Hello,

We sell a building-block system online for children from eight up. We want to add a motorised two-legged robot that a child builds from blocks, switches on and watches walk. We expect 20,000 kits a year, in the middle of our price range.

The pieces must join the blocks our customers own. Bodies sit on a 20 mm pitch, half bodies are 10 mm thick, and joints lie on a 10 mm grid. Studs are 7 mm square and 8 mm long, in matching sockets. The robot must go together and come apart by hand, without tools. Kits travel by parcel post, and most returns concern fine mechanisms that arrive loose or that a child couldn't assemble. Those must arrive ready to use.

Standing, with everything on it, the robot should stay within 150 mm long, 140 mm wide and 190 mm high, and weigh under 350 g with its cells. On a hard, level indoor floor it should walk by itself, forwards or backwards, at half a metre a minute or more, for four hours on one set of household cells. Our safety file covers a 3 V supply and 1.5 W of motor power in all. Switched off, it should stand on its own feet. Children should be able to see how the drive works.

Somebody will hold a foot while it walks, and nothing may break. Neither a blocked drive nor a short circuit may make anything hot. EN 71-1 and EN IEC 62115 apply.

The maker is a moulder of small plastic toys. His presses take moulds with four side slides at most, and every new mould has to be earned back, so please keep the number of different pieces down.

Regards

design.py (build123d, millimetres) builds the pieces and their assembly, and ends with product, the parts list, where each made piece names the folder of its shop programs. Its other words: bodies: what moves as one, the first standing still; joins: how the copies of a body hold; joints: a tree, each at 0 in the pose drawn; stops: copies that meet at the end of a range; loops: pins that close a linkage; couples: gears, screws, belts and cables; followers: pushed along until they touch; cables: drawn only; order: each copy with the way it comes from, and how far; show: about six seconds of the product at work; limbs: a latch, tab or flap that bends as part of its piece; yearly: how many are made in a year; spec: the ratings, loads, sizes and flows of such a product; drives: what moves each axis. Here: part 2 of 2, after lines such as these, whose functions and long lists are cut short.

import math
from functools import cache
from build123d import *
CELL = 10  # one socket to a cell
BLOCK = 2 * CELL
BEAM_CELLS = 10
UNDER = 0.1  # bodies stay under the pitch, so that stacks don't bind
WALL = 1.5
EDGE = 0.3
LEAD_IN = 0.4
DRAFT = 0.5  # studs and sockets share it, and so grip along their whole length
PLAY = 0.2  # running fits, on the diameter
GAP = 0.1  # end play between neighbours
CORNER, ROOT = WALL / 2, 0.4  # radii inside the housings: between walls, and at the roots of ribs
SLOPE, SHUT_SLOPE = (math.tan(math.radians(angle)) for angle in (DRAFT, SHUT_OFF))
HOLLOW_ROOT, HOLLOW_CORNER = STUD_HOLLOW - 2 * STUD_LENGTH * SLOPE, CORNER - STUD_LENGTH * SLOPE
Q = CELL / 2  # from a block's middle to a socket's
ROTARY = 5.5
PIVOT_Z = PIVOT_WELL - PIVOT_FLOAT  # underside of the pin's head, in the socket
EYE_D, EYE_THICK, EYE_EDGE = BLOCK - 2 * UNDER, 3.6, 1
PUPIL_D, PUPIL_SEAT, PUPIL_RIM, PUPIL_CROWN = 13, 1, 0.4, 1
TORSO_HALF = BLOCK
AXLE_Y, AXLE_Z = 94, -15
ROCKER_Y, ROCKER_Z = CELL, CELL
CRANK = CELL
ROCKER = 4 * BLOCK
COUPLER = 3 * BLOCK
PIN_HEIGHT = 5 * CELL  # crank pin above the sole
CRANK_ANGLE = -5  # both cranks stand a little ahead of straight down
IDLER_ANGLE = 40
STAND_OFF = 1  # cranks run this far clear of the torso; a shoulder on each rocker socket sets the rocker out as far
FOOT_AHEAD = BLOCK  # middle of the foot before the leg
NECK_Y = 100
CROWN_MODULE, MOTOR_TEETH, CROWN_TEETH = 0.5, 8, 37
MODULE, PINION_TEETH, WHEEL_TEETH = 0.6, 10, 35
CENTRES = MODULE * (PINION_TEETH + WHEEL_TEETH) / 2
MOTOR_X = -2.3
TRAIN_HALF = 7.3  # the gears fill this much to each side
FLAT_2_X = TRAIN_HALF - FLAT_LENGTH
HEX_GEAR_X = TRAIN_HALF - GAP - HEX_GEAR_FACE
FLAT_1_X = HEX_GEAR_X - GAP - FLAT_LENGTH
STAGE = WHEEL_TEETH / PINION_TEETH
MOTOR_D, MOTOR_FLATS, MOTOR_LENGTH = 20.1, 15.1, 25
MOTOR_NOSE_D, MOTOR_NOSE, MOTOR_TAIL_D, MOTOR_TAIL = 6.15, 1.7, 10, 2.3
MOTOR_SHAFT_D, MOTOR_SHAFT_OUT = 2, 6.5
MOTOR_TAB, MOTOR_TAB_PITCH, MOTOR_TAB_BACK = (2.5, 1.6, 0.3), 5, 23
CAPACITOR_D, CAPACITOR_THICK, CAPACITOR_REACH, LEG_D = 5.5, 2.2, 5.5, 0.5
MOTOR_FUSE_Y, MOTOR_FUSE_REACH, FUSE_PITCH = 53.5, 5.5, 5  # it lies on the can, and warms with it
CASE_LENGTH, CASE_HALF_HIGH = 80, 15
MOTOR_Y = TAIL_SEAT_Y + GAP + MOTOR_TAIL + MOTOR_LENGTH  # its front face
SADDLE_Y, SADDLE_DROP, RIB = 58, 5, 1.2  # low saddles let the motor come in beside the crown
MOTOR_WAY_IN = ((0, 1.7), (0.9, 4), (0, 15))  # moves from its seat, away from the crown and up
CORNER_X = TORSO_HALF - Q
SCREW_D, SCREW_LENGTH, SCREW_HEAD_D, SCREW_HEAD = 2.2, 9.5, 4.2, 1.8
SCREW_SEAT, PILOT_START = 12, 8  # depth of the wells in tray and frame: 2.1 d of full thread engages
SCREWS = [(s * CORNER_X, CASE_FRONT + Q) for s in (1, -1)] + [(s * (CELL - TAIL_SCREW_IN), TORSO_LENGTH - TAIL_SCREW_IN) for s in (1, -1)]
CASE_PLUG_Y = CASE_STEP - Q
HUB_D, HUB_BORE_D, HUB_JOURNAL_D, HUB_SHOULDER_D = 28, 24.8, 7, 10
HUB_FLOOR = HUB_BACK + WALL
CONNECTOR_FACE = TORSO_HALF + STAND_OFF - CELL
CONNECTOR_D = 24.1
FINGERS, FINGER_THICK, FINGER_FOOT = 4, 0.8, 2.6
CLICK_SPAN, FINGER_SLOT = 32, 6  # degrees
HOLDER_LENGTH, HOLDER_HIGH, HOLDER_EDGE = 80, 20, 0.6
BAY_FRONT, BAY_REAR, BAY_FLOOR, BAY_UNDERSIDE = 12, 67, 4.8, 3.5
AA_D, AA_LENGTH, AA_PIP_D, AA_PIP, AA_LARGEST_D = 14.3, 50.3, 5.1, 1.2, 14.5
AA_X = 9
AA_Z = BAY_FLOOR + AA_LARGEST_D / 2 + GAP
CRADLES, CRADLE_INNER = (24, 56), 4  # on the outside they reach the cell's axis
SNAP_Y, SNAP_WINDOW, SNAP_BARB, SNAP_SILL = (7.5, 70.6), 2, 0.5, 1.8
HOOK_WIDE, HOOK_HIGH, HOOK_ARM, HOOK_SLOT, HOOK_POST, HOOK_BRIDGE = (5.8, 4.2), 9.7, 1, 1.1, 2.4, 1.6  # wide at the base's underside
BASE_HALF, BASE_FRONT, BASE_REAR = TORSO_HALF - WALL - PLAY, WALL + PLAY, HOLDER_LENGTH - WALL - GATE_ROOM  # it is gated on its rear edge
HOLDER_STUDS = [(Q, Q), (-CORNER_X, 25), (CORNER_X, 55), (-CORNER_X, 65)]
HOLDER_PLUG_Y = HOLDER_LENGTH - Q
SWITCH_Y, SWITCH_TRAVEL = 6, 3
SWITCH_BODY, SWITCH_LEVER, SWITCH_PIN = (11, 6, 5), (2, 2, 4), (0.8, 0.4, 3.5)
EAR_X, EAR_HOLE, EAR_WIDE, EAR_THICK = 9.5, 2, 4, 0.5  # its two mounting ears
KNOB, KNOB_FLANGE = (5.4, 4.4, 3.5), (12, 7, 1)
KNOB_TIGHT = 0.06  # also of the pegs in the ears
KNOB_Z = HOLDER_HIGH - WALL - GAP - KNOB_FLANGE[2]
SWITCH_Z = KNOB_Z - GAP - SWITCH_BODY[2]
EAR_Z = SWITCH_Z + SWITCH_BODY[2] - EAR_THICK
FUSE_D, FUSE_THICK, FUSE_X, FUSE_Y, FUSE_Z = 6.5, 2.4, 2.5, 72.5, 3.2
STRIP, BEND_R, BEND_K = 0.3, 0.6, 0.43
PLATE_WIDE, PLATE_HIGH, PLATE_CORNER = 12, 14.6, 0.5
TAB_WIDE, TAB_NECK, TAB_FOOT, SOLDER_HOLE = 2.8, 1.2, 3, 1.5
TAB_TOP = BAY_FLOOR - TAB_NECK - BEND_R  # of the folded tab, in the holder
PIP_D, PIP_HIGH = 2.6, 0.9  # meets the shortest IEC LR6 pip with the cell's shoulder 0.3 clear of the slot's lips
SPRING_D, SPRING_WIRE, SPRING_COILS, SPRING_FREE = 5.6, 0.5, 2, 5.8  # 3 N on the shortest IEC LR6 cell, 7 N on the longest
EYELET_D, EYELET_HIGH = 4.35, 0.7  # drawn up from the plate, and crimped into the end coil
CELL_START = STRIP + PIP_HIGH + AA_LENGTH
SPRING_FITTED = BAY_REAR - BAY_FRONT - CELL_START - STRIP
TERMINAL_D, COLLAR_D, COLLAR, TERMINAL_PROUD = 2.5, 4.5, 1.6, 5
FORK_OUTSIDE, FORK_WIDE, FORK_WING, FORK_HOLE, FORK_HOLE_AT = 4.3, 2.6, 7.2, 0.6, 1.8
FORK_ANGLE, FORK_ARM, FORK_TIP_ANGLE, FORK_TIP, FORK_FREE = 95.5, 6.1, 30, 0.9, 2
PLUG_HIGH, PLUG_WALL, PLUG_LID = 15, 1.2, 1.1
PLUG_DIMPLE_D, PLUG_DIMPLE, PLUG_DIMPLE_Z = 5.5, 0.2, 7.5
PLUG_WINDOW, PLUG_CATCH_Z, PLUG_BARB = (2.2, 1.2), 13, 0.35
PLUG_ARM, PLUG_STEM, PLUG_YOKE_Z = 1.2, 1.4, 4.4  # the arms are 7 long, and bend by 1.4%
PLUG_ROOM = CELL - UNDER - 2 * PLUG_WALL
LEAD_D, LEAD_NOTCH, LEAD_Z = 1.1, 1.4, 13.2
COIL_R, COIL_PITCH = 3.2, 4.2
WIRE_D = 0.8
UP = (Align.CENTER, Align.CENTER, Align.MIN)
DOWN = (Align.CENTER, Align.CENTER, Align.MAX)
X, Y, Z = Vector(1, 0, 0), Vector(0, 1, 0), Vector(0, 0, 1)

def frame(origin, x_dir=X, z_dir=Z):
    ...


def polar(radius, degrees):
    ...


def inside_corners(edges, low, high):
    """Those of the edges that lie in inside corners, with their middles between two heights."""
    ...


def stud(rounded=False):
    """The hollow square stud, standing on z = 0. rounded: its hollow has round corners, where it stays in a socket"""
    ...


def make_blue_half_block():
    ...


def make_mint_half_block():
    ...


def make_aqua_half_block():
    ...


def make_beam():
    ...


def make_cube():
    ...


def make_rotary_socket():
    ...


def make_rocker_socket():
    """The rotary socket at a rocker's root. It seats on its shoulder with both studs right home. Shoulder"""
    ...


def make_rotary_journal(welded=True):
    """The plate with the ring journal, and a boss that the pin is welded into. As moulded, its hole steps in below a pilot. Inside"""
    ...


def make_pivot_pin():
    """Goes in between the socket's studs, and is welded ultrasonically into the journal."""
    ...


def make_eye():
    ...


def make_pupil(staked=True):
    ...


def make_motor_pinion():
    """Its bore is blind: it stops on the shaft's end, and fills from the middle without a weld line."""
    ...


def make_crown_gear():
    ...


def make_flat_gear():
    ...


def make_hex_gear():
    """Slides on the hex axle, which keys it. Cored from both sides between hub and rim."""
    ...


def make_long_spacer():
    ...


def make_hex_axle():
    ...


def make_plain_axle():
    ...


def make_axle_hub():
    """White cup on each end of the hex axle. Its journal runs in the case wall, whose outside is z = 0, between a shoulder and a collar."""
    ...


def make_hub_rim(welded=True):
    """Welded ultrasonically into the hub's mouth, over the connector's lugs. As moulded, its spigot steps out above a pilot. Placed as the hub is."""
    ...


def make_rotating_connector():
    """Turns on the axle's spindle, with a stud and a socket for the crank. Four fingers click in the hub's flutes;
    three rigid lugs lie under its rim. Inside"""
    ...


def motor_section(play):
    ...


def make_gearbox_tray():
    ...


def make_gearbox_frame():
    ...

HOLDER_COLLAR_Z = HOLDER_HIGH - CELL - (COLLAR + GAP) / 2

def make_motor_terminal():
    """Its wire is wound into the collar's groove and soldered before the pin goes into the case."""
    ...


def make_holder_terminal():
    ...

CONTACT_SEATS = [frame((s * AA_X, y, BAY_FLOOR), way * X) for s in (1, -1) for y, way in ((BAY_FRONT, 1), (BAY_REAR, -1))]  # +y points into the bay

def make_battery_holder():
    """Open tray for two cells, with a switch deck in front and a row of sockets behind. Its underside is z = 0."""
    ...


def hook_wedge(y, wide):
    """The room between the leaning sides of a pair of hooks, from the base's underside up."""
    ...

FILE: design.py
def make_holder_base():
    """Snaps into the holder from below."""
    barb, sill, barb_top, slot_top = TORSO_HALF - WALL + SNAP_BARB, SNAP_SILL + PLAY, BAY_UNDERSIDE - GAP, HOOK_HIGH - HOOK_BRIDGE
    arm = BASE_HALF - HOOK_ARM
    post = arm - HOOK_SLOT
    with BuildPart() as part:
        with BuildSketch():
            with Locations((0, (BASE_FRONT + BASE_REAR) / 2)):
                RectangleRounded(2 * BASE_HALF, BASE_REAR - BASE_FRONT, CORNER)
        extrude(amount=WALL)
        chamfer(part.faces().sort_by(Axis.Z)[-1].edges(), EDGE)
        with Locations([(0, y, WALL) for y in CRADLES]):  # ribs that bear on the bay's floor
            Box(2 * BASE_HALF - CELL, RIB, BAY_UNDERSIDE - WALL, align=UP)
        with BuildSketch(Plane.XY.offset(WALL)):  # forked pillars under the switch's ears
            with Locations([(s * EAR_X, SWITCH_Y) for s in (1, -1)]):
                Rectangle(EAR_HOLE, EAR_WIDE + 2 * EDGE)
        extrude(amount=EAR_Z - GAP - WALL, taper=DRAFT)
        fillet(inside_corners(part.edges(), WALL - GAP, WALL + GAP), ROOT)
        with Locations([(s * EAR_X, SWITCH_Y, EAR_Z) for s in (1, -1)]):
            Box(EAR_WIDE, EAR_HOLE + LEAD_IN, EAR_HOLE, align=DOWN, mode=Mode.SUBTRACT)
        with Locations([frame((x, y, 0), z_dir=-Z) for x, y in HOLDER_STUDS]):
            add(stud(True))
        for y, wide in zip(SNAP_Y, HOOK_WIDE):
            sides = [Plane(origin=(0, y, 0), x_dir=s * X, z_dir=-s * Y) for s in (1, -1)]
            lean = slot_top * SLOPE + GAP / 2
            with BuildPart(mode=Mode.PRIVATE) as hooks:
                with BuildSketch(Plane.XY.offset(WALL)):
                    with Locations([(s * (BASE_HALF + post - HOOK_POST) / 2, y) for s in (1, -1)]):
                        Rectangle(BASE_HALF - post + HOOK_POST, wide)
                extrude(amount=HOOK_HIGH - WALL, taper=DRAFT)
                add(hook_wedge(y, wide), mode=Mode.INTERSECT)
                fillet([e for e in hooks.edges() if abs(e.center().X) > arm and e.center().Z > sill], ROOT)  # they pass the holder's rounded corners
            add(hooks.part)
            with BuildPart(mode=Mode.PRIVATE) as slots:  # each frees its arm from post and plate
                with BuildSketch(*sides) as slot:
                    Polygon((post, 0), (barb, 0), (barb, sill), (arm, sill), (arm - lean, slot_top), (post + lean, slot_top), align=None)
                    fillet(slot.vertices().group_by(Axis.Y)[-1], LEAD_IN)
                extrude(amount=wide, both=True)
                add(hook_wedge(y, wide), mode=Mode.INTERSECT)
            add(slots.part, mode=Mode.SUBTRACT)
            with BuildSketch(*sides):
                Polygon((BASE_HALF - GAP, sill), (barb, sill), (barb, sill + EDGE), (BASE_HALF - GAP, barb_top), align=None)
            extrude(amount=(SNAP_WINDOW - PLAY) / 2, both=True)
    return part.part


def make_switch_knob():
    with BuildPart() as part:
        Box(*KNOB_FLANGE, align=UP)
        with BuildSketch(Plane.XY.offset(KNOB_FLANGE[2])):
            Rectangle(KNOB[0], KNOB[1])
        extrude(amount=GAP + WALL + KNOB[2], taper=DRAFT)
        fillet([e for e in part.edges() if KNOB_FLANGE[2] + GAP < e.center().Z < KNOB_FLANGE[2] + WALL + KNOB[2]], WALL)
        fillet(part.faces().sort_by(Axis.Z)[-1].edges(), HOLDER_EDGE)
        Box(SWITCH_LEVER[0] - KNOB_TIGHT, SWITCH_LEVER[1] - KNOB_TIGHT, SWITCH_LEVER[2] + EDGE, align=UP, mode=Mode.SUBTRACT)
    return part.part


def strip_section(start, heading, moves):
    """Section of a bent strip. Its underside runs from start along heading; moves are lengths, or (degrees,) for a bend, to the left if positive."""
    at = Vector(start)
    left = lambda degrees: Vector(polar(1, degrees + 90))
    with BuildSketch() as section:
        with BuildLine():
            Line(at, at + left(heading) * STRIP)
            for move in moves:
                if isinstance(move, tuple):
                    turn = move[0]
                    radius = BEND_R + STRIP if turn > 0 else -BEND_R
                    centre = at + left(heading) * radius
                    for r in (radius, radius - STRIP):
                        ThreePointArc(*(centre - left(heading + turn * f) * r for f in (0, 0.5, 1)))
                    heading += turn
                    at = centre - left(heading) * radius
                else:
                    end = at + Vector(polar(move, heading))
                    for side in (0, STRIP):
                        Line(at + left(heading) * side, end + left(heading) * side)
                    at = end
            Line(at, at + left(heading) * STRIP)
        make_face()
    return section.sketch


def allowance(degrees):
    """Length of strip that a bend takes."""
    return math.radians(degrees) * (BEND_R + BEND_K * STRIP)


TAB_FLAT = TAB_NECK + allowance(90) + TAB_FOOT


def contact_plate(folded):
    """Lying flat: it stands on y = 0 in its slot, and the cell is on +z. Its solder tab passes the floor and is folded over."""
    with BuildPart() as part:
        with BuildSketch():
            with Locations((0, PLATE_HIGH / 2)):
                RectangleRounded(PLATE_WIDE - GAP, PLATE_HIGH, PLATE_CORNER)
        extrude(amount=STRIP)
        with BuildSketch(Plane(origin=(0, 0, 0), x_dir=-Y, z_dir=-X)):
            add(strip_section((0, 0), 0, [TAB_NECK, (-90,), TAB_FOOT] if folded else [TAB_FLAT]))
        extrude(amount=TAB_WIDE / 2, both=True)
        hole = frame((0, -TAB_NECK - BEND_R, -BEND_R - TAB_FOOT / 2), X, Y) if folded else Pos(0, TAB_FOOT / 2 - TAB_FLAT)
        with Locations(hole):
            Cylinder(SOLDER_HOLE / 2, 3 * STRIP, mode=Mode.SUBTRACT)
    return part.part


def make_cell_contact(folded=True):
    """Its pip meets a cell's plus end."""
    with BuildPart() as part:
        add(contact_plate(folded))
        for z, mode in ((STRIP, Mode.ADD), (0, Mode.SUBTRACT)):
            with Locations((0, AA_Z - BAY_FLOOR, z)):
                Cone(PIP_D / 2 + PIP_HIGH, PIP_D / 2, PIP_HIGH, align=UP, mode=mode)
    return part.part


def make_spring_contact(folded=True):
    """Its eyelet is crimped into the spring's end coil before the plate goes into the holder."""
    with BuildPart() as part:
        add(contact_plate(folded))
        with Locations((0, AA_Z - BAY_FLOOR)):
            Cylinder((EYELET_D + STRIP) / 2, STRIP + EYELET_HIGH, align=UP)
            Cylinder(EYELET_D / 2, STRIP + EYELET_HIGH, align=UP, mode=Mode.SUBTRACT)
    return part.part


def make_cell_spring():
    with BuildPart() as part:
        Cylinder(SPRING_D / 2, SPRING_FITTED, align=UP)
        Cylinder(SPRING_D / 2 - SPRING_WIRE, SPRING_FITTED, align=UP, mode=Mode.SUBTRACT)
    return part.part


# ---------------------------------------------------------------- plugs


def make_plug_body():
    """The lead leaves toward +y."""
    with BuildPart() as part:
        Box(CELL - UNDER, CELL - UNDER, PLUG_HIGH, align=UP)
        chamfer(part.edges(), EDGE)
        with Locations(frame((0, 0, 0), z_dir=-Z)):
            add(stud())
        Box(HOLLOW_ROOT, HOLLOW_ROOT, PLUG_WALL, align=UP, mode=Mode.SUBTRACT)
        with BuildSketch(Plane.XY.offset(PLUG_HIGH)):
            Rectangle(PLUG_ROOM, PLUG_ROOM)
        extrude(amount=PLUG_WALL - PLUG_HIGH, taper=DRAFT, mode=Mode.SUBTRACT)
        sides = [Plane(origin=n * (CELL - UNDER) / 2, x_dir=Z.cross(n), z_dir=n) for n in (X, -X)]
        with BuildSketch(*sides):
            with Locations((0, PLUG_DIMPLE_Z)):
                Circle(PLUG_DIMPLE_D / 2)
        extrude(amount=-PLUG_DIMPLE, mode=Mode.SUBTRACT)
        with BuildSketch(*sides):
            with Locations((0, PLUG_CATCH_Z)):
                Rectangle(*PLUG_WINDOW, align=(Align.CENTER, Align.MAX))
        extrude(amount=-WALL, mode=Mode.SUBTRACT)
        with Locations((0, Q, LEAD_Z - LEAD_NOTCH / 2)):
            Box(LEAD_NOTCH, 2 * WALL, PLUG_HIGH, align=UP, mode=Mode.SUBTRACT)
    return part.part


def make_plug_lid():
    """Lying as it is moulded: y is the plug's height. Its stem holds the contact down, and two arms rise from a yoke on it
    to the body's windows. Inside"""
    half, under = (PLUG_ROOM - PLAY) / 2, PLUG_HIGH - PLUG_LID
    catch, ramp = PLUG_CATCH_Z - GAP, PLUG_CATCH_Z - PLUG_WINDOW[1]
    outer, barb, stem = half - GAP, PLUG_ROOM / 2 + PLUG_BARB, PLUG_STEM / 2
    foot, yoke = PLUG_WALL + STRIP + GAP / 2, PLUG_YOKE_Z + PLUG_STEM
    right = [(stem, foot), (stem, PLUG_YOKE_Z), (outer - LEAD_IN, PLUG_YOKE_Z), (outer, PLUG_YOKE_Z + LEAD_IN), (outer, ramp - GAP), (barb, catch - EDGE),
             (barb, catch), (outer - PLUG_ARM, catch), (outer - PLUG_ARM, yoke), (stem, yoke), (stem, under + GAP)]
    with BuildPart() as part:
        with BuildSketch() as anchor:
            Polygon(*right, *((-x, y) for x, y in reversed(right)), align=None)
            fillet(anchor.vertices().filter_by_position(Axis.Y, yoke - GAP, yoke + GAP), LEAD_IN)
        extrude(amount=PLUG_WINDOW[0] / 2 - PLAY, both=True)
        with BuildSketch():
            with Locations((0, under + PLUG_LID / 2)):
                Rectangle(2 * half, PLUG_LID)
        extrude(amount=half, both=True, taper=DRAFT)
    return part.part


FORK_BACK = FORK_OUTSIDE - 2 * (BEND_R + STRIP)


def make_plug_contact():
    """A fork that grips the terminal pin."""
    with BuildPart() as part:
        with BuildSketch(*(Plane(origin=(0, 0, 0), x_dir=s * Y, z_dir=s * X) for s in (1, -1))):
            add(strip_section((0, 0), 0, [FORK_BACK / 2, (FORK_ANGLE,), FORK_ARM, (-FORK_TIP_ANGLE,), FORK_TIP]))
        extrude(amount=FORK_WIDE / 2, both=True)
        Box(FORK_WING, FORK_BACK - 2 * STRIP, STRIP, align=UP)
        with Locations((FORK_HOLE_AT, 0)):
            Cylinder(FORK_HOLE / 2, STRIP, align=UP, mode=Mode.SUBTRACT)
    return part.part


# ---------------------------------------------------------------- bought parts


def make_motor():
    """Can and end bell, front face on z = 0; both solder tabs on the +x flat."""
    with BuildPart() as part:
        extrude(motor_section(0), amount=MOTOR_LENGTH, dir=-Z)
        Cylinder(MOTOR_NOSE_D / 2, MOTOR_NOSE, align=UP)
        with Locations((0, 0, -MOTOR_LENGTH)):
            Cylinder(MOTOR_TAIL_D / 2, MOTOR_TAIL, align=DOWN)
        with Locations([(MOTOR_FLATS / 2, s * MOTOR_TAB_PITCH / 2, -MOTOR_TAB_BACK) for s in (1, -1)]):
            Box(*MOTOR_TAB, align=(Align.MIN, Align.CENTER, Align.MAX))
        with Locations((0, 0, MOTOR_NOSE)):
            Cylinder((MOTOR_SHAFT_D + GAP / 2) / 2, MOTOR_NOSE + MOTOR_LENGTH, align=DOWN, mode=Mode.SUBTRACT)
    return part.part


def make_motor_shaft():
    with BuildPart() as part:
        with Locations((0, 0, MOTOR_SHAFT_OUT)):
            Cylinder(MOTOR_SHAFT_D / 2, MOTOR_SHAFT_OUT + MOTOR_LENGTH - GAP, align=DOWN)
    return part.part


def disc_with_legs(diameter, thick, legs):
    """A disc about the origin, with straight wire legs (from, to)."""
    with BuildPart() as part:
        Cylinder(diameter / 2, thick)
        fillet(part.edges().filter_by(GeomType.CIRCLE), thick / 3)
        for start, end in legs:
            way = Vector(end) - Vector(start)
            with Locations(Plane(origin=start, z_dir=way)):
                Cylinder(LEG_D / 2, way.length, align=UP)
    return part.part


def make_capacitor():
    side = MOTOR_TAB_PITCH / 2 - LEG_D
    return disc_with_legs(CAPACITOR_D, CAPACITOR_THICK, [((0, s * side, 0), (CAPACITOR_REACH, s * side, 0)) for s in (1, -1)])


def make_fuse():
    """One leg lies under the left rear contact's tab, the other runs up beside the red terminal."""
    pin, tab = HOLDER_PLUG_Y - FUSE_Y, BAY_REAR + BEND_R + TAB_FOOT - LEG_D - FUSE_Y
    beside, z = CORNER_X - (TERMINAL_D + LEG_D) / 2 - FUSE_X, TAB_TOP - STRIP - LEG_D / 2 - FUSE_Z
    return disc_with_legs(FUSE_D, FUSE_THICK, [((0, pin, z), (beside + GAP, pin, z)), ((beside, pin, z - LEG_D), (beside, pin, z + TAB_WIDE)),
                                               ((0, tab, z), (AA_X + TAB_WIDE / 2 - FUSE_X, tab, z))])


def make_motor_fuse():
    return disc_with_legs(FUSE_D, FUSE_THICK, [((0, s * FUSE_PITCH / 2, 0), (MOTOR_FUSE_REACH, s * FUSE_PITCH / 2, 0)) for s in (1, -1)])


def make_switch():
    with BuildPart() as part:
        Box(*SWITCH_BODY, align=UP)
        with BuildSketch(Plane.XY.offset(SWITCH_BODY[2])):
            SlotCenterToCenter(2 * EAR_X, EAR_WIDE)
            with GridLocations(2 * EAR_X, 0, 2, 1):
                Circle(EAR_HOLE / 2, mode=Mode.SUBTRACT)
        extrude(amount=-EAR_THICK)
        with Locations([(k * SWITCH_TRAVEL, 0, 0) for k in (-1, 0, 1)]):
            Box(*SWITCH_PIN, align=DOWN)
        with Locations((0, 0, SWITCH_BODY[2])):
            Box(SWITCH_LEVER[0] + SWITCH_TRAVEL, SWITCH_LEVER[1] + GAP, 2, align=DOWN, mode=Mode.SUBTRACT)
    return part.part


def make_switch_lever():
    with BuildPart() as part:
        with Locations((0, 0, SWITCH_BODY[2] - 2)):
            Box(SWITCH_LEVER[0], SWITCH_LEVER[1], SWITCH_LEVER[2] + 2, align=UP)
    return part.part


def make_cell():
    with BuildPart() as part:
        Cylinder(AA_D / 2, AA_LENGTH - AA_PIP, align=UP)
        chamfer(part.edges().filter_by(GeomType.CIRCLE), LEAD_IN)
        Cylinder(AA_PIP_D / 2, AA_LENGTH, align=UP)
    return part.part


def make_screw():
    with BuildPart() as part:
        Cylinder(SCREW_HEAD_D / 2, SCREW_HEAD, align=UP)
        fillet(part.edges().filter_by(GeomType.CIRCLE).sort_by(Axis.Z)[-1], SCREW_HEAD / 2)
        with Locations((0, 0, SCREW_HEAD)):
            for turn in (0, 90):
                Box(SCREW_D, LEG_D, SCREW_HEAD / 2, rotation=(0, 0, turn), align=DOWN, mode=Mode.SUBTRACT)
        Cylinder(SCREW_D / 2, SCREW_LENGTH - SCREW_HEAD, align=DOWN)
        with Locations((0, 0, SCREW_HEAD - SCREW_LENGTH)):
            Cone(PLAY, SCREW_D / 2, SCREW_HEAD, align=DOWN)
    return part.part



SIDES = (1, -1)  # left, right
PIN_Y, PIN_Z = (a + b for a, b in zip((AXLE_Y, AXLE_Z), polar(CRANK, CRANK_ANGLE - 90)))
DIAGONAL = math.hypot(PIN_Y - ROCKER_Y, PIN_Z - ROCKER_Z)
ROCKER_ANGLE = math.degrees(math.atan2(PIN_Z - ROCKER_Z, PIN_Y - ROCKER_Y) + math.acos((ROCKER**2 + DIAGONAL**2 - COUPLER**2) / (2 * ROCKER * DIAGONAL)))
NOSE_UP = math.degrees(math.asin((PIN_Y - ROCKER_Y - polar(ROCKER, ROCKER_ANGLE)[0]) / COUPLER))
SOLE = Pos(0, 0, -UNDER / 2)
PIN = SOLE * Pos(0, 0, PIN_HEIGHT)
TORSO = PIN * Rot(-NOSE_UP, 0, 0) * Pos(0, -PIN_Y, -PIN_Z)
AXLE = TORSO * Pos(0, AXLE_Y, AXLE_Z)
CRANKS = [AXLE * Rot(CRANK_ANGLE, 0, 0) * Rot(0, 0, 90 - 90 * s) for s in SIDES]  # the right side is the left, turned round
ROCKER_ROOT = TORSO * Pos(0, ROCKER_Y, ROCKER_Z)
ROCKERS = [ROCKER_ROOT * Rot(ROCKER_ANGLE, 0, 0) * Rot(0, 90 - 90 * s, 0) for s in SIDES]
LEGS = [SOLE * Rot(0, 0, 90 - 90 * s) for s in SIDES]
HOLDER = TORSO * Pos(0, 0, BLOCK)
MOTOR = TORSO * frame((MOTOR_X, MOTOR_Y, AXLE_Z), X, Y)

CRANK_X = TORSO_HALF + STAND_OFF + Q  # the middles of the layers, from the torso outward
ROCKER_X = CRANK_X + ROTARY
SPACER_X = ROCKER_X + CELL
LEG_X = SPACER_X + CELL + ROTARY
FOOT_X = LEG_X - Q

torso_beams = [TORSO * frame((s * CORNER_X, BLOCK + BEAM_CELLS * Q, CELL), -Y, -s * X) for s in SIDES]
front_blocks = [TORSO * frame((s * CORNER_X, CELL, CELL), Y, -s * X) for s in SIDES]
rocker_beams = [r * frame((ROCKER_X, ROCKER / 2, 0), Y, X) for r in ROCKERS]
rocker_spacers = [r * frame((SPACER_X, ROCKER, 0), Y, X) for r in ROCKERS]
crank_roots = [c * frame((CRANK_X, 0, 0), Y, X) for c in CRANKS]
crank_ends = [c * frame((CRANK_X, CELL, -BLOCK), Z, -X) for c in CRANKS]
idlers = [PIN * Rot(IDLER_ANGLE, 0, 0) * frame((s * SPACER_X, 0, 0), -Z, s * X) for s in SIDES]
leg_stacks = [[leg * frame((LEG_X, 0, PIN_HEIGHT + k * BLOCK), -Z, X) for k in range(-1, 4)] for leg in LEGS]
ankles = [SOLE * frame((s * FOOT_X, 0, CELL + Q), Y) for s in SIDES]
feet = [SOLE * frame((s * FOOT_X, -FOOT_AHEAD, Q), -Y) for s in SIDES]
toes = [SOLE * frame((s * (FOOT_X - BLOCK), y - FOOT_AHEAD, Q), s * X) for y in (-40, 40) for s in SIDES]
# the first cube lies between the beams' tails and carries the neck
cubes = [TORSO * place for place in (frame((0, NECK_Y, CELL), Z, -X), *(Pos(0, NECK_Y, CELL + k * BLOCK) for k in (1, 2, 3)),
                                     frame((-CELL, NECK_Y - BLOCK, 4 * BLOCK), Z, -Y), frame((CELL, NECK_Y - BLOCK, 4 * BLOCK), -Y, X))]
eyes = [TORSO * frame((s * CELL, NECK_Y - BLOCK - CELL, 4 * BLOCK), turn, -Y) for s, turn in ((1, X), (-1, Z))]


def on_top(block, off=0):
    return block * Pos(0, 0, Q + off)


def underneath(block, off=0):
    return on_top(block * Rot(180, 0, 0), off)


# rotary blocks in pairs, left and right: rocker root, leg top, crank to idler, idler to leg
rotary_sockets = [*(underneath(b, STAND_OFF) for b in front_blocks), *map(on_top, rocker_spacers),
                  *(on_top(c * frame((CRANK_X, 0, -CRANK), -Z, X)) for c in CRANKS), *map(on_top, idlers)]
rotary_journals = [*(underneath(b * Pos(-ROCKER / 2, 0, 0)) for b in rocker_beams), *(underneath(s[4]) for s in leg_stacks), *map(underneath, idlers),
                   *(underneath(s[1]) for s in leg_stacks)]
hubs = [c * frame((CELL, 0, 0), Y, X) for c in CRANKS]


def meshed(wheel_angle, toward):
    """Angle of a pinion that stands at `toward` degrees from its wheel."""
    return toward + 180 - (180 - WHEEL_TEETH * (toward - wheel_angle)) / PINION_TEETH


def on_axle(plain, x, angle=0):
    return AXLE * frame((x, -CENTRES * plain, 0), Y, X) * Rot(0, 0, angle)


FLAT_2_ANGLE = meshed(CRANK_ANGLE, 180)
FLAT_1_ANGLE = meshed(FLAT_2_ANGLE, 0)
CROWN_ANGLE = meshed(FLAT_1_ANGLE, 180)
PINION_ANGLE = 180 + (180 - CROWN_TEETH * (CROWN_ANGLE - 180)) / MOTOR_TEETH

plugs = [HOLDER * Pos(s * CORNER_X, HOLDER_PLUG_Y, HOLDER_HIGH) for s in SIDES]  # red on the left, black on the right
plugs += [TORSO * Pos(s * CORNER_X, CASE_PLUG_Y, AXLE_Z - CASE_HALF_HIGH) * Rot(0, 180, 0) for s in SIDES]
contacts = [HOLDER * seat * frame((0, 0, 0), -X, Y) for seat in CONTACT_SEATS]  # left front, left rear, right front, right rear
plus_contacts, minus_contacts = contacts[1:3], contacts[::3]
cells = [HOLDER * frame((AA_X, BAY_REAR - CELL_START, AA_Z), X, Y), HOLDER * frame((-AA_X, BAY_FRONT + CELL_START, AA_Z), X, -Y)]
SWITCH = HOLDER * Pos(0, SWITCH_Y, SWITCH_Z)
SLIDER = SWITCH * Pos(-SWITCH_TRAVEL / 2, 0, 0)  # off

if __name__ == "__main__":
    cube, beam, blue, mint, aqua = make_cube(), make_beam(), make_blue_half_block(), make_mint_half_block(), make_aqua_half_block()
    socket, journal, eye, pupil = make_rotary_socket(), make_rotary_journal(), make_eye(), make_pupil()
    rocker_socket, pivot_pin, spring_contact = make_rocker_socket(), make_pivot_pin(), make_spring_contact()
    flat_gear, hub, hub_rim, connector = make_flat_gear(), make_axle_hub(), make_hub_rim(), make_rotating_connector()
    motor_terminal, holder_terminal, contact, spring = make_motor_terminal(), make_holder_terminal(), make_cell_contact(), make_cell_spring()
    plug_body, plug_lid, plug_contact, cell, screw = make_plug_body(), make_plug_lid(), make_plug_contact(), make_cell(), make_screw()
    assembly = Compound(children=[
        *[place * beam for place in torso_beams + rocker_beams + feet],  # Beam
        *[place * mint for place in front_blocks + crank_ends + [s[4] for s in leg_stacks] + toes],  # Mint half block
        *[place * aqua for place in [TORSO * frame((0, Q, CELL), X, Y)] + idlers + leg_stacks[0][:4] + leg_stacks[1][:4]],  # Aqua half block
        *[place * blue for place in crank_roots + rocker_spacers + ankles],  # Blue half block
        *[place * cube for place in cubes],  # Cube
        *[place * rocker_socket for place in rotary_sockets[:2]],  # Rocker socket
        *[place * socket for place in rotary_sockets[2:]],  # Rotary socket
        *[place * journal for place in rotary_journals],  # Rotary journal
        *[place * Pos(0, 0, PIVOT_Z) * pivot_pin for place in rotary_sockets],  # Pivot pin
        *[place * eye for place in eyes],  # Eye
        *[place * Pos(0, 0, EYE_THICK - PUPIL_SEAT) * pupil for place in eyes],  # Pupil
        TORSO * Pos(0, 0, AXLE_Z - CASE_HALF_HIGH) * make_gearbox_tray(),  # Gearbox tray-1
        TORSO * Pos(0, 0, AXLE_Z + CASE_HALF_HIGH) * Rot(0, 180, 0) * make_gearbox_frame(),  # Gearbox frame-1
        *[TORSO * frame((x, y, AXLE_Z - CASE_HALF_HIGH + SCREW_SEAT), X, -Z) * screw for x, y in SCREWS],  # Case screw
        *[TORSO * Pos(s * CORNER_X, CASE_PLUG_Y, AXLE_Z) * motor_terminal for s in SIDES],  # Motor terminal
        MOTOR * make_motor(),  # Motor-1
        MOTOR * make_motor_shaft(),  # Motor shaft-1
        MOTOR * frame(((MOTOR_FLATS + CAPACITOR_THICK) / 2 + PLAY, 0, CAPACITOR_REACH - MOTOR_TAB_BACK), -Z, X) * make_capacitor(),  # Capacitor-1
        MOTOR * frame((-(MOTOR_FLATS + FUSE_THICK + GAP) / 2, 0, MOTOR_FUSE_Y - MOTOR_Y), Y, -X) * make_motor_fuse(),  # Motor fuse-1
        MOTOR * Pos(0, 0, MOTOR_NOSE + GAP) * Rot(0, 0, PINION_ANGLE) * make_motor_pinion(),  # Motor pinion-1
        on_axle(True, -TRAIN_HALF, CROWN_ANGLE) * make_crown_gear(),  # Crown gear-1
        on_axle(False, FLAT_1_X, FLAT_1_ANGLE) * flat_gear,  # Flat gear-1
        on_axle(True, FLAT_2_X, FLAT_2_ANGLE) * flat_gear,  # Flat gear-2
        on_axle(False, HEX_GEAR_X, CRANK_ANGLE) * make_hex_gear(),  # Hex gear-1
        on_axle(False, 0, CRANK_ANGLE) * make_hex_axle(),  # Hex axle-1
        on_axle(True, 0) * make_plain_axle(),  # Plain axle-1
        on_axle(False, GAP - TRAIN_HALF) * make_long_spacer(),  # Long spacer-1
        *[place * hub for place in hubs],  # Axle hub
        *[place * hub_rim for place in hubs],  # Hub rim
        *[place * connector for place in hubs],  # Rotating connector
        HOLDER * make_battery_holder(),  # Battery holder-1
        HOLDER * make_holder_base(),  # Holder base-1
        *[place * contact for place in plus_contacts],  # Cell contact
        *[place * spring_contact for place in minus_contacts],  # Spring contact
        *[place * Pos(0, AA_Z - BAY_FLOOR, STRIP) * spring for place in minus_contacts],  # Cell spring
        *[HOLDER * Pos(s * CORNER_X, HOLDER_PLUG_Y, HOLDER_COLLAR_Z) * holder_terminal for s in SIDES],  # Holder terminal
        HOLDER * Pos(FUSE_X, FUSE_Y, FUSE_Z) * make_fuse(),  # Fuse-1
        SWITCH * make_switch(),  # Switch-1
        SLIDER * make_switch_lever(),  # Switch lever-1
        SLIDER * Pos(0, 0, KNOB_Z - SWITCH_Z) * make_switch_knob(),  # Switch knob-1
        *[place * cell for place in cells],  # Cell
        *[place * plug_body for place in plugs[0::2]],  # Red plug
        *[place * plug_body for place in plugs[1::2]],  # Black plug
        *[place * Rot(90, 0, 0) * plug_lid for place in plugs[0::2]],  # Red plug lid
        *[place * Rot(90, 0, 0) * plug_lid for place in plugs[1::2]],  # Black plug lid
        *[place * frame((0, 0, PLUG_WALL + STRIP), Y, -Z) * plug_contact for place in plugs],  # Plug contact
    ])


# ---------------------------------------------------------------- the product


def point(place, *at):
    return [round(v, 3) for v in (place * Pos(*at)).position]


def way(place, direction):
    return [round(v, 5) for v in (place * Pos(direction)).position - place.position]


def copies(name, *numbers):
    return [f"{name}-{n}" for n in numbers]


def made(folder, material, finish, **more):
    return {"folder": folder, "material": material, "finish": finish, **more}


def put(names, direction=None, travel=12):
    names = [names] if isinstance(names, str) else names
    return {"put": names} if direction is None else {"put": names, "from": list(direction), "travel": travel}


def group(name, *steps):
    return {"group": name, "steps": list(steps)}


def run(points, first, last):
    """A wire through points in the torso's frame, leaving along first and arriving along last."""
    points = [Vector(p) for p in points]
    ways = [Vector(first), *((b - a).normalized() + (c - b).normalized() for a, b, c in zip(points, points[1:], points[2:])), Vector(last)]
    return [["torso", point(TORSO, *p), way(TORSO, w.normalized())] for p, w in zip(points, ways)]


def coiled_lead(s, spine):
    """From the fork of the holder's plug, in a coil along the spine, to the fork of the gearbox's plug."""
    path = Edge.make_spline([Vector(s * x, y, z) for x, y, z in spine])
    turns = round(path.length / COIL_PITCH)
    coil = []
    for k in range(4 * turns + 1):
        along = path.tangent_at(k / (4 * turns))
        outward = X.cross(along).normalized()
        a, b = polar(COIL_R, 90 * k)
        coil.append(path.position_at(k / (4 * turns)) + outward * a + along.cross(outward) * b)
    inside = [(FORK_HOLE_AT, PLUG_WALL + STRIP), (FORK_HOLE_AT, LEAD_Z - 3.4), (Q, LEAD_Z), (Q + 1, LEAD_Z)]
    top = [(s * CORNER_X, HOLDER_PLUG_Y + y, BLOCK + HOLDER_HIGH + z) for y, z in inside]
    low = [(s * CORNER_X, CASE_PLUG_Y + y, AXLE_Z - CASE_HALF_HIGH - z) for y, z in reversed(inside)]
    ends = lambda points, ways: [["torso", point(TORSO, *p), way(TORSO, w)] for p, w in zip(points, ways)]
    return ends(top, (Z, Z, Y, Y)) + run([top[-1], *coil, low[0]], Y, -Y)[1:-1] + ends(low, (-Y, -Y, Z, Z))


LEAD_SPINE = [(15, 85, 47), (15, 92, 35), (15, 104, 27), (13, 120, 26), (7, 127, 13), (5, 127, -8), (5, 126, -29), (7, 113, -37), (11, 94, -37),
              (15, 77, -40)]
TAB_Z, TAB_OUT = BLOCK + TAB_TOP - STRIP / 2, BEND_R + TAB_FOOT
MOTOR_TAB_AT = (MOTOR_X + MOTOR_FLATS / 2 + MOTOR_TAB[0], MOTOR_Y - MOTOR_TAB_BACK - MOTOR_TAB[2] / 2)
SWITCH_PIN_Z = BLOCK + SWITCH_Z - SWITCH_PIN[2]
COLLAR_FRONT = CASE_PLUG_Y - COLLAR_D / 2
UNDER_MOTOR = AXLE_Z - 11.3
MOTOR_FUSE_LEGS = [(MOTOR_X - (MOTOR_FLATS + FUSE_THICK + GAP) / 2, MOTOR_FUSE_Y + s * FUSE_PITCH / 2, AXLE_Z - MOTOR_FUSE_REACH) for s in (-1, 1)]
TAB_SIDE = (AA_X - TAB_WIDE / 2, BAY_FRONT - TAB_OUT + 1, TAB_Z)
WIRES = [  # colour, the way it leaves, the way it arrives, points
    # motor to the left pin; under the motor to its fuse, and on to the right pin
    ("red", X, Y, [(*MOTOR_TAB_AT, AXLE_Z + MOTOR_TAB_PITCH / 2), (11.2, 49, AXLE_Z + 2), (13.5, 56, AXLE_Z + 0.5), (CORNER_X, COLLAR_FRONT, AXLE_Z)]),
    ("black", -Z, Z, [(MOTOR_TAB_AT[0] - 0.7, MOTOR_TAB_AT[1], AXLE_Z - 3.3), (7, 47.5, AXLE_Z - 8), (2.5, 50.5, UNDER_MOTOR), (-6, 51, UNDER_MOTOR),
                      (-10, 51, AXLE_Z - 9), MOTOR_FUSE_LEGS[0]]),
    ("black", -Z, Y, [MOTOR_FUSE_LEGS[1], (-13.8, 55.5, AXLE_Z - 8.2), (-16.5, 55, AXLE_Z - 5.5), (-16.5, 55, AXLE_Z - 3), (-15.8, 58, AXLE_Z),
                      (-CORNER_X, COLLAR_FRONT, AXLE_Z)]),
    # both front contacts to the switch
    ("blue", -X, Z, [TAB_SIDE, (4.2, 8, TAB_Z + 1.8), (SWITCH_TRAVEL, SWITCH_Y, SWITCH_PIN_Z)]),
    ("blue", X, Z, [(-TAB_SIDE[0], *TAB_SIDE[1:]), (-2, 8, TAB_Z + 1.5), (0, SWITCH_Y, SWITCH_PIN_Z)]),
    # right rear contact to the black pin
    ("black", Y, -X, [(-AA_X, BAY_REAR + TAB_OUT, TAB_Z), (TERMINAL_D / 2 - CORNER_X, HOLDER_PLUG_Y, TAB_Z + 1)]),
]

# One rail: 3 V from two AA cells in series, 0.3 A walking; stalled, 1.4 A at a full 3 V and about 1 A on cells.
# The holder's fuse (holds 0.75 A, trips at 1.3 A) guards against a short. The motor's (0.5 A and 1 A when cold) is glued to its can:
# at 65 C it trips on 0.65 A, the current that warms the can so far, so a stall is cut off on fresh and on used cells alike.
# No board, sensor, encoder or brake.
# Left cell plus > holder's fuse > red pin > red lead > left motor pin > motor, with 100 nF across it > motor's fuse
# > right motor pin > black lead > black pin > right cell minus; the slide switch, in the link between the cells, cuts the drive.
# Every wire is soldered at both ends: to pins and forks before these go into the plastic, and to the free tabs and the switch
# while the holder lies open. Each lead is knotted inside its plugs as a strain relief; the knots aren't drawn
cables = [{"d": LEAD_D, "finish": finish, "through": coiled_lead(s, LEAD_SPINE)} for s, finish in zip(SIDES, ("#b01c30 plastic", "black plastic"))]
cables += [{"d": WIRE_D, "finish": f"{colour} plastic", "through": run(points, first, last)} for colour, first, last, points in WIRES]

UPWARD, BACK, LEFT = (Vector(way(TORSO, d)) for d in (Z, Y, X))
bodies = {
    "torso": copies("Beam", 1, 2),
    "output": ["Hex axle-1", "Hex gear-1", "Long spacer-1", *copies("Axle hub", 1, 2), *copies("Hub rim", 1, 2)],
    "second flat gear": ["Flat gear-2"], "first flat gear": ["Flat gear-1"], "crown": ["Crown gear-1"],
    "rotor": ["Motor shaft-1", "Motor pinion-1"], "slider": ["Switch lever-1", "Switch knob-1"],
}
joints = [
    {"name": "crank", "type": "hinge", "on": "torso", "moves": "output", "at": point(AXLE, 0, 0, 0), "axis": [1, 0, 0]},
    {"name": "second flat gear", "type": "hinge", "on": "torso", "moves": "second flat gear", "at": point(AXLE, FLAT_2_X, -CENTRES, 0), "axis": [1, 0, 0]},
    {"name": "first flat gear", "type": "hinge", "on": "torso", "moves": "first flat gear", "at": point(AXLE, FLAT_1_X, 0, 0), "axis": [1, 0, 0]},
    {"name": "crown", "type": "hinge", "on": "torso", "moves": "crown", "at": point(AXLE, MOTOR_X, -CENTRES, 0), "axis": [1, 0, 0]},
    {"name": "rotor", "type": "hinge", "on": "torso", "moves": "rotor", "at": point(MOTOR, 0, 0, 0), "axis": list(BACK)},
    {"name": "switch", "type": "slide", "on": "torso", "moves": "slider", "at": point(SLIDER, 0, 0, SWITCH_BODY[2]), "axis": [1, 0, 0],
     "range": [0, SWITCH_TRAVEL], "holds_by": ["Switch-1", "Switch lever-1"]},
]
pressed = [
    ("Mint half block-1", "Beam-1"), ("Mint half block-2", "Beam-2"), ("Aqua half block-1", "Mint half block-1"),
    ("Aqua half block-1", "Mint half block-2"),
    ("Cube-1", "Beam-1"), *((f"Cube-{n + 1}", f"Cube-{n}") for n in range(1, 6)), ("Eye-1", "Cube-6"), ("Eye-2", "Cube-5"),
    *(("Gearbox frame-1", other) for other in ("Beam-1", "Beam-2", "Cube-1")),
    *(("Holder base-1", other) for other in ("Beam-1", "Beam-2", "Aqua half block-1")),
    ("Motor pinion-1", "Motor shaft-1"), ("Switch knob-1", "Switch lever-1"), ("Switch-1", "Battery holder-1"),
    ("Red plug-1", "Battery holder-1"), ("Black plug-1", "Battery holder-1"), ("Red plug-2", "Gearbox tray-1"), ("Black plug-2", "Gearbox tray-1"),
]
snapped = [("Holder base-1", "Battery holder-1"), *((f"{colour} plug lid-{n}", f"{colour} plug-{n}") for colour in ("Red", "Black") for n in (1, 2))]
snapped += [(name, "Battery holder-1") for name in copies("Cell", 1, 2)]
CONTACTS = copies("Cell contact", 1, 2) + copies("Spring contact", 1, 2)
staked = [(name, "Battery holder-1") for name in CONTACTS]  # by a tab folded under the floor, not upset
staked += [(f"Pupil-{n}", f"Eye-{n}") for n in (1, 2)]
crimped = [(f"Cell spring-{n}", f"Spring contact-{n}") for n in (1, 2)]
soldered = [("Capacitor-1", "Motor-1"), ("Fuse-1", "Cell contact-1"), ("Fuse-1", "Holder terminal-1")]
glued = [("Motor fuse-1", "Motor-1")]
welded = [*((f"Hub rim-{n}", f"Axle hub-{n}") for n in (1, 2)), *((f"Pivot pin-{k}", f"Rotary journal-{k}") for k in range(1, 9))]
SOCKETS = dict(enumerate(copies("Rocker socket", 1, 2) + copies("Rotary socket", *range(1, 7)), 1))  # by the number of their rotary block
loops, limbs, followers, limb_steps = [], [], [], []

for n, (s, side) in enumerate(zip(SIDES, ("left", "right")), 1):
    out = X * s
    root, top, inner, outer = n, n + 2, n + 4, n + 6  # the rotary blocks of this side
    stack = copies("Aqua half block", *range(4 * n, 4 * n + 4)) + [f"Mint half block-{n + 4}"]
    connector_copy, hub_copy, crank_root, crank_end = f"Rotating connector-{n}", f"Axle hub-{n}", f"Blue half block-{n}", f"Mint half block-{n + 2}"
    rocker, spacer_block, idler, ankle, foot = f"Beam-{n + 2}", f"Blue half block-{n + 2}", f"Aqua half block-{n + 1}", f"Blue half block-{n + 4}", f"Beam-{n + 4}"
    toe_blocks = copies("Mint half block", n + 6, n + 8)
    journals = lambda *blocks: copies("Rotary journal", *blocks) + copies("Pivot pin", *blocks)
    bodies[f"{side} crank"] = [connector_copy, crank_root, crank_end, SOCKETS[inner]]
    bodies[f"{side} idler"] = [idler, *journals(inner), SOCKETS[outer]]
    bodies[f"{side} rocker"] = [rocker, spacer_block, *journals(root), SOCKETS[top]]
    bodies[f"{side} leg"] = [*stack, ankle, foot, *toe_blocks, *journals(top, outer)]
    pivot = lambda k: point(rotary_sockets[k - 1], 0, 0, ROTARY / 2)
    joints += [
        {"name": f"{side} clutch", "type": "hinge", "on": "output", "moves": f"{side} crank", "at": point(hubs[n - 1], 0, 0, Q), "axis": [1, 0, 0],
         "holds_by": [connector_copy, hub_copy]},
        {"name": f"{side} rocker", "type": "hinge", "on": "torso", "moves": f"{side} rocker", "at": pivot(root), "axis": [1, 0, 0]},
        {"name": f"{side} hip", "type": "hinge", "on": f"{side} rocker", "moves": f"{side} leg", "at": pivot(top), "axis": [1, 0, 0]},
        {"name": f"{side} idler", "type": "hinge", "on": f"{side} leg", "moves": f"{side} idler", "at": pivot(outer), "axis": [1, 0, 0]},
    ]
    loops.append({"between": [f"{side} idler", f"{side} crank"], "at": pivot(inner), "axis": [1, 0, 0]})
    for k, e in enumerate((X, Y, -X, -Y), 1):
        across, finger_root = Z.cross(e), CONNECTOR_FACE - WALL - EDGE
        wide = polar(CONNECTOR_D / 2, (CLICK_SPAN + FINGER_SLOT) / 2)[1] - EDGE
        corners = (e * (CONNECTOR_D / 2 - 2 * FINGER_THICK) - across * wide + Z * HUB_FLOOR, e * HUB_D / 2 + across * wide + Z * finger_root)
        limbs.append({"name": f"{side} click {k}", "of": connector_copy, "box": [list(map(pick, *corners)) for pick in (min, max)],
                      "at": point(hubs[n - 1], e * (CONNECTOR_D - FINGER_THICK) / 2 + Z * finger_root), "axis": way(hubs[n - 1], across),
                      "range": [0, 6]})
        followers.append({"joint": f"{side} click {k}", "between": [f"{side} click {k}", hub_copy], "toward": -1})
    pressed += [(hub_copy, "Hex axle-1"), (crank_root, connector_copy), (crank_end, crank_root), (spacer_block, rocker),
                (SOCKETS[root], f"Mint half block-{n}"), (f"Rotary journal-{root}", rocker), (SOCKETS[top], spacer_block),
                (f"Rotary journal-{top}", stack[4]),
                (SOCKETS[inner], crank_root), (SOCKETS[inner], crank_end), (f"Rotary journal-{inner}", idler),
                (SOCKETS[outer], idler), (f"Rotary journal-{outer}", stack[1]),
                (ankle, foot), *zip(stack, [ankle] + stack), *((toe, foot) for toe in toe_blocks)]
    limb_steps += [
        *(group(f"rotary block {k}", put(f"Rotary journal-{k}"), put(SOCKETS[k], -out), put(f"Pivot pin-{k}", -out, 15))
          for k in (root, top, inner, outer)),
        group(f"{side} crank", put(crank_root), put(crank_end, way(CRANKS[n - 1], -Z))),
        group(f"{side} leg", put(foot), put(toe_blocks, -out), *(put(block, Z) for block in [ankle] + stack)),
        *(put(name, out) for name in (f"@{side} crank", f"@rotary block {inner}", idler, f"@rotary block {outer}", f"@rotary block {root}", rocker,
                                      spacer_block, f"@rotary block {top}", f"@{side} leg")),
    ]

PLUG_COPIES = [(colour, n, UPWARD * s) for n, s in ((1, 1), (2, -1)) for colour in ("Red", "Black")]
order = [
    group("motor", put(["Motor-1", "Motor shaft-1"]), put("Motor pinion-1", BACK), put("Capacitor-1", LEFT), put("Motor fuse-1", -LEFT)),
    *(group(f"clutch {n}", put(f"Axle hub-{n}"), put(f"Rotating connector-{n}", X * s), put(f"Hub rim-{n}", X * s)) for n, s in enumerate(SIDES, 1)),
    group("output axle", put("@clutch 1"), put("Hex axle-1", -X, 15), *(put(name, -X, 30) for name in ("Hex gear-1", "Flat gear-1", "Long spacer-1", "@clutch 2"))),
    group("plain axle", put("Plain axle-1"), put("Crown gear-1", -X), put("Flat gear-2", X)),
    # each unit is laid into its own seats, and its free gears roll into mesh as it comes down
    group("gearbox", put("Gearbox tray-1"), put("@output axle", UPWARD, 20), put("@plain axle", UPWARD, 20),
          {"put": ["@motor"], "path": [list(X * aside + UPWARD * up) for aside, up in MOTOR_WAY_IN]},
          put(copies("Motor terminal", 1, 2), UPWARD, 15), put("Gearbox frame-1", UPWARD, 20), put(copies("Case screw", 1, 2, 3, 4), -UPWARD, 22)),
    group("switch", put(["Switch-1", "Switch lever-1"]), put("Switch knob-1", UPWARD)),
    *(group(f"minus contact {n}", put(f"Spring contact-{n}"), put(f"Cell spring-{n}", BACK * s, 5)) for n, s in enumerate(SIDES, 1)),
    group("red pin", put("Holder terminal-1"), put("Fuse-1", -X, 5)),
    group("cell bay", put("Battery holder-1"), put(copies("Cell contact", 1, 2), UPWARD, 20), *(put(f"@minus contact {n}", UPWARD, 20) for n in (1, 2))),
    group("holder", put("@cell bay"), *(put(name, -UPWARD, 25) for name in ("@switch", "@red pin", "Holder terminal-2", "Holder base-1"))),
    group("left side", put("Beam-1"), put("Mint half block-1", -BACK), put("Cube-1", -X)),
    group("right side", put("Beam-2"), put("Mint half block-2", -BACK)),
    *(group(f"eye {n}", put(f"Eye-{n}"), put(f"Pupil-{n}", -BACK)) for n in (1, 2)),
    group("head", put("Cube-5"), put("Cube-6", X), put("@eye 1", -BACK), put("@eye 2", -BACK)),
    *(group(f"plug {k}", put(f"{colour} plug-{n}"), put(f"Plug contact-{k}", up, 25), put(f"{colour} plug lid-{n}", up, 15))
      for k, (colour, n, up) in enumerate(PLUG_COPIES, 1)),
    put("@left side"), put("Aqua half block-1", -X), put("@right side", -X), put("@gearbox", -UPWARD), put("@holder", UPWARD),
    *(put(f"Cube-{n}", UPWARD) for n in (2, 3, 4)), put("@head", -BACK),
    *limb_steps,
    put(copies("Cell", 1, 2), UPWARD, 20),  # a hand tips each in minus end first, against its spring
    *(put(f"@plug {k}", up, 10) for k, (_, _, up) in enumerate(PLUG_COPIES, 1)),
]

WHITE, RED, BLACK, YELLOW = "#e9e2da plastic", "#bb1e2d plastic", "#1b1a1c plastic", "#e2b04a plastic"
ABS, ACETAL = "ABS", "acetal (POM)"
MOTOR_UNIT = "brushed DC motor, 130 size, 3 V 1.5 W, 11000 rpm, knurled shaft 2 x 6.5"
SWITCH_UNIT = "slide switch SPDT 6 V 2 A with detent and mounting ears"

product = {
    "name": "Block-built biped walking robot",
    "yearly": 20000,
    "pieces": {
        "Beam": made("beam", ABS, WHITE),
        "Mint half block": made("mint_half_block", ABS, "#a9d6bd plastic"),
        "Aqua half block": made("aqua_half_block", ABS, "#43a0cc plastic"),
        "Blue half block": made("blue_half_block", ABS, "#1e3a66 plastic"),
        "Cube": made("cube", ABS, "#f26b1d plastic"),
        "Rotary socket": made("rotary_socket", ACETAL, BLACK),
        "Rocker socket": made("rocker_socket", ACETAL, BLACK),
        "Rotary journal": made("rotary_journal", ABS, BLACK),
        "Pivot pin": made("pivot_pin", ABS, BLACK),
        "Eye": made("eye", ABS, "white plastic"),
        "Pupil": made("pupil", ABS, BLACK, set=True),
        "Gearbox tray": made("gearbox_tray", ABS, "clear"),
        "Gearbox frame": made("gearbox_frame", ABS, "clear"),
        "Motor terminal": made("motor_terminal", "brass C260", "nickel"),
        "Motor pinion": made("motor_pinion", ACETAL, "white plastic"),
        "Crown gear": made("crown_gear", ACETAL, YELLOW),
        "Flat gear": made("flat_gear", ACETAL, YELLOW),
        "Hex gear": made("hex_gear", ACETAL, YELLOW),
        "Hex axle": made("hex_axle", "steel C45", "nickel"),
        "Plain axle": made("plain_axle", "cold-heading steel C10C", "nickel"),
        "Long spacer": made("long_spacer", ACETAL, "white plastic"),
        "Axle hub": made("axle_hub", ACETAL, "#e4e0d6 plastic"),
        "Hub rim": made("hub_rim", ACETAL, "#e4e0d6 plastic"),
        "Rotating connector": made("rotating_connector", ACETAL, "#4a4644 plastic"),
        "Battery holder": made("battery_holder", ABS, WHITE),
        "Holder base": made("holder_base", ABS, WHITE),
        "Switch knob": made("switch_knob", ABS, WHITE),
        "Cell contact": made("cell_contact", "brass C260", "nickel", set=True),
        "Spring contact": made("spring_contact", "brass C260", "nickel", set=True),
        "Cell spring": made("cell_spring", "spring steel", "nickel"),
        "Holder terminal": made("holder_terminal", "brass C260", "nickel"),
        "Red plug": made("plug_body", ABS, RED),
        "Black plug": made("plug_body", ABS, BLACK),
        "Red plug lid": made("plug_lid", ABS, RED),
        "Black plug lid": made("plug_lid", ABS, BLACK),
        "Plug contact": made("plug_contact", "phosphor bronze", "nickel", flexible=True),
        "Case screw": {"bought": "TAPPING 2.2x9.5"},
        "Cell": {"bought": "CELL AA", "finish": "#1f5a35 paint", "grams": 23},
        "Motor": {"bought": MOTOR_UNIT, "finish": "zinc steel", "material": "steel", "grams": 16},
        "Motor shaft": {"bought": MOTOR_UNIT, "finish": "steel", "material": "steel", "grams": 0.8},
        "Capacitor": {"bought": "ceramic disc capacitor 100 nF 50 V", "finish": "#c98a3c plastic", "material": "ceramic", "grams": 0.2},
        "Fuse": {"bought": "resettable PTC fuse 0.75 A 6 V, radial", "finish": "#d9b23a plastic", "material": "epoxy", "grams": 0.3},
        "Motor fuse": {"bought": "resettable PTC fuse 0.5 A 6 V, radial", "finish": "#d9b23a plastic", "material": "epoxy", "grams": 0.3},
        "Switch": {"bought": SWITCH_UNIT, "finish": "zinc steel", "material": "steel", "grams": 0.7},
        "Switch lever": {"bought": SWITCH_UNIT, "finish": "black plastic", "material": "PA6", "grams": 0.1},
    },
    "bodies": bodies,
    "joins": [[*pair, kind] for kind, pairs in (("press", pressed), ("snap", snapped), ("stake", staked), ("crimp", crimped), ("solder", soldered),
                                             ("weld", welded), ("glue", glued)) for pair in pairs],
    "joints": joints,
    "stops": [{"joint": "switch", "at": at, "between": ["Switch lever-1", "Switch-1"]} for at in (0, SWITCH_TRAVEL)],
    "loops": loops,
    "limbs": limbs,
    "followers": followers,
    "couples": [
        {"follows": "second flat gear", "drive": "crank", "ratio": -STAGE, "between": ["Flat gear-2", "Hex gear-1"]},
        {"follows": "first flat gear", "drive": "second flat gear", "ratio": -STAGE, "between": ["Flat gear-1", "Flat gear-2"]},
        {"follows": "crown", "drive": "first flat gear", "ratio": -STAGE, "between": ["Crown gear-1", "Flat gear-1"]},
        {"follows": "rotor", "drive": "crown", "ratio": -CROWN_TEETH / MOTOR_TEETH, "between": ["Motor pinion-1", "Crown gear-1"]},
    ],
    # 0.9 mN m running and 3 mN m stalled at a full 3 V, x 198 at 60% efficiency; 55 rpm free. Walking asks 0.05 N m at most.
    "drives": [{"joint": "crank", "by": ["Motor-1", "Motor shaft-1"], "rated": 0.1, "peak": 0.35, "speed": 330}],
    "cables": cables,
    "order": order,
    "show": [
        {"move": {"right clutch": -180, "left clutch": 0, "crank": 0}, "seconds": 1.2},
        {"move": {"switch": SWITCH_TRAVEL}, "seconds": 0.4},
        {"move": {"crank": 1080, "left clutch": 0, "right clutch": -180}, "seconds": 4.4, "steady": True},
    ],
    "spec": {"grams": 300, "volts": 3, "watts": 1.5},
}
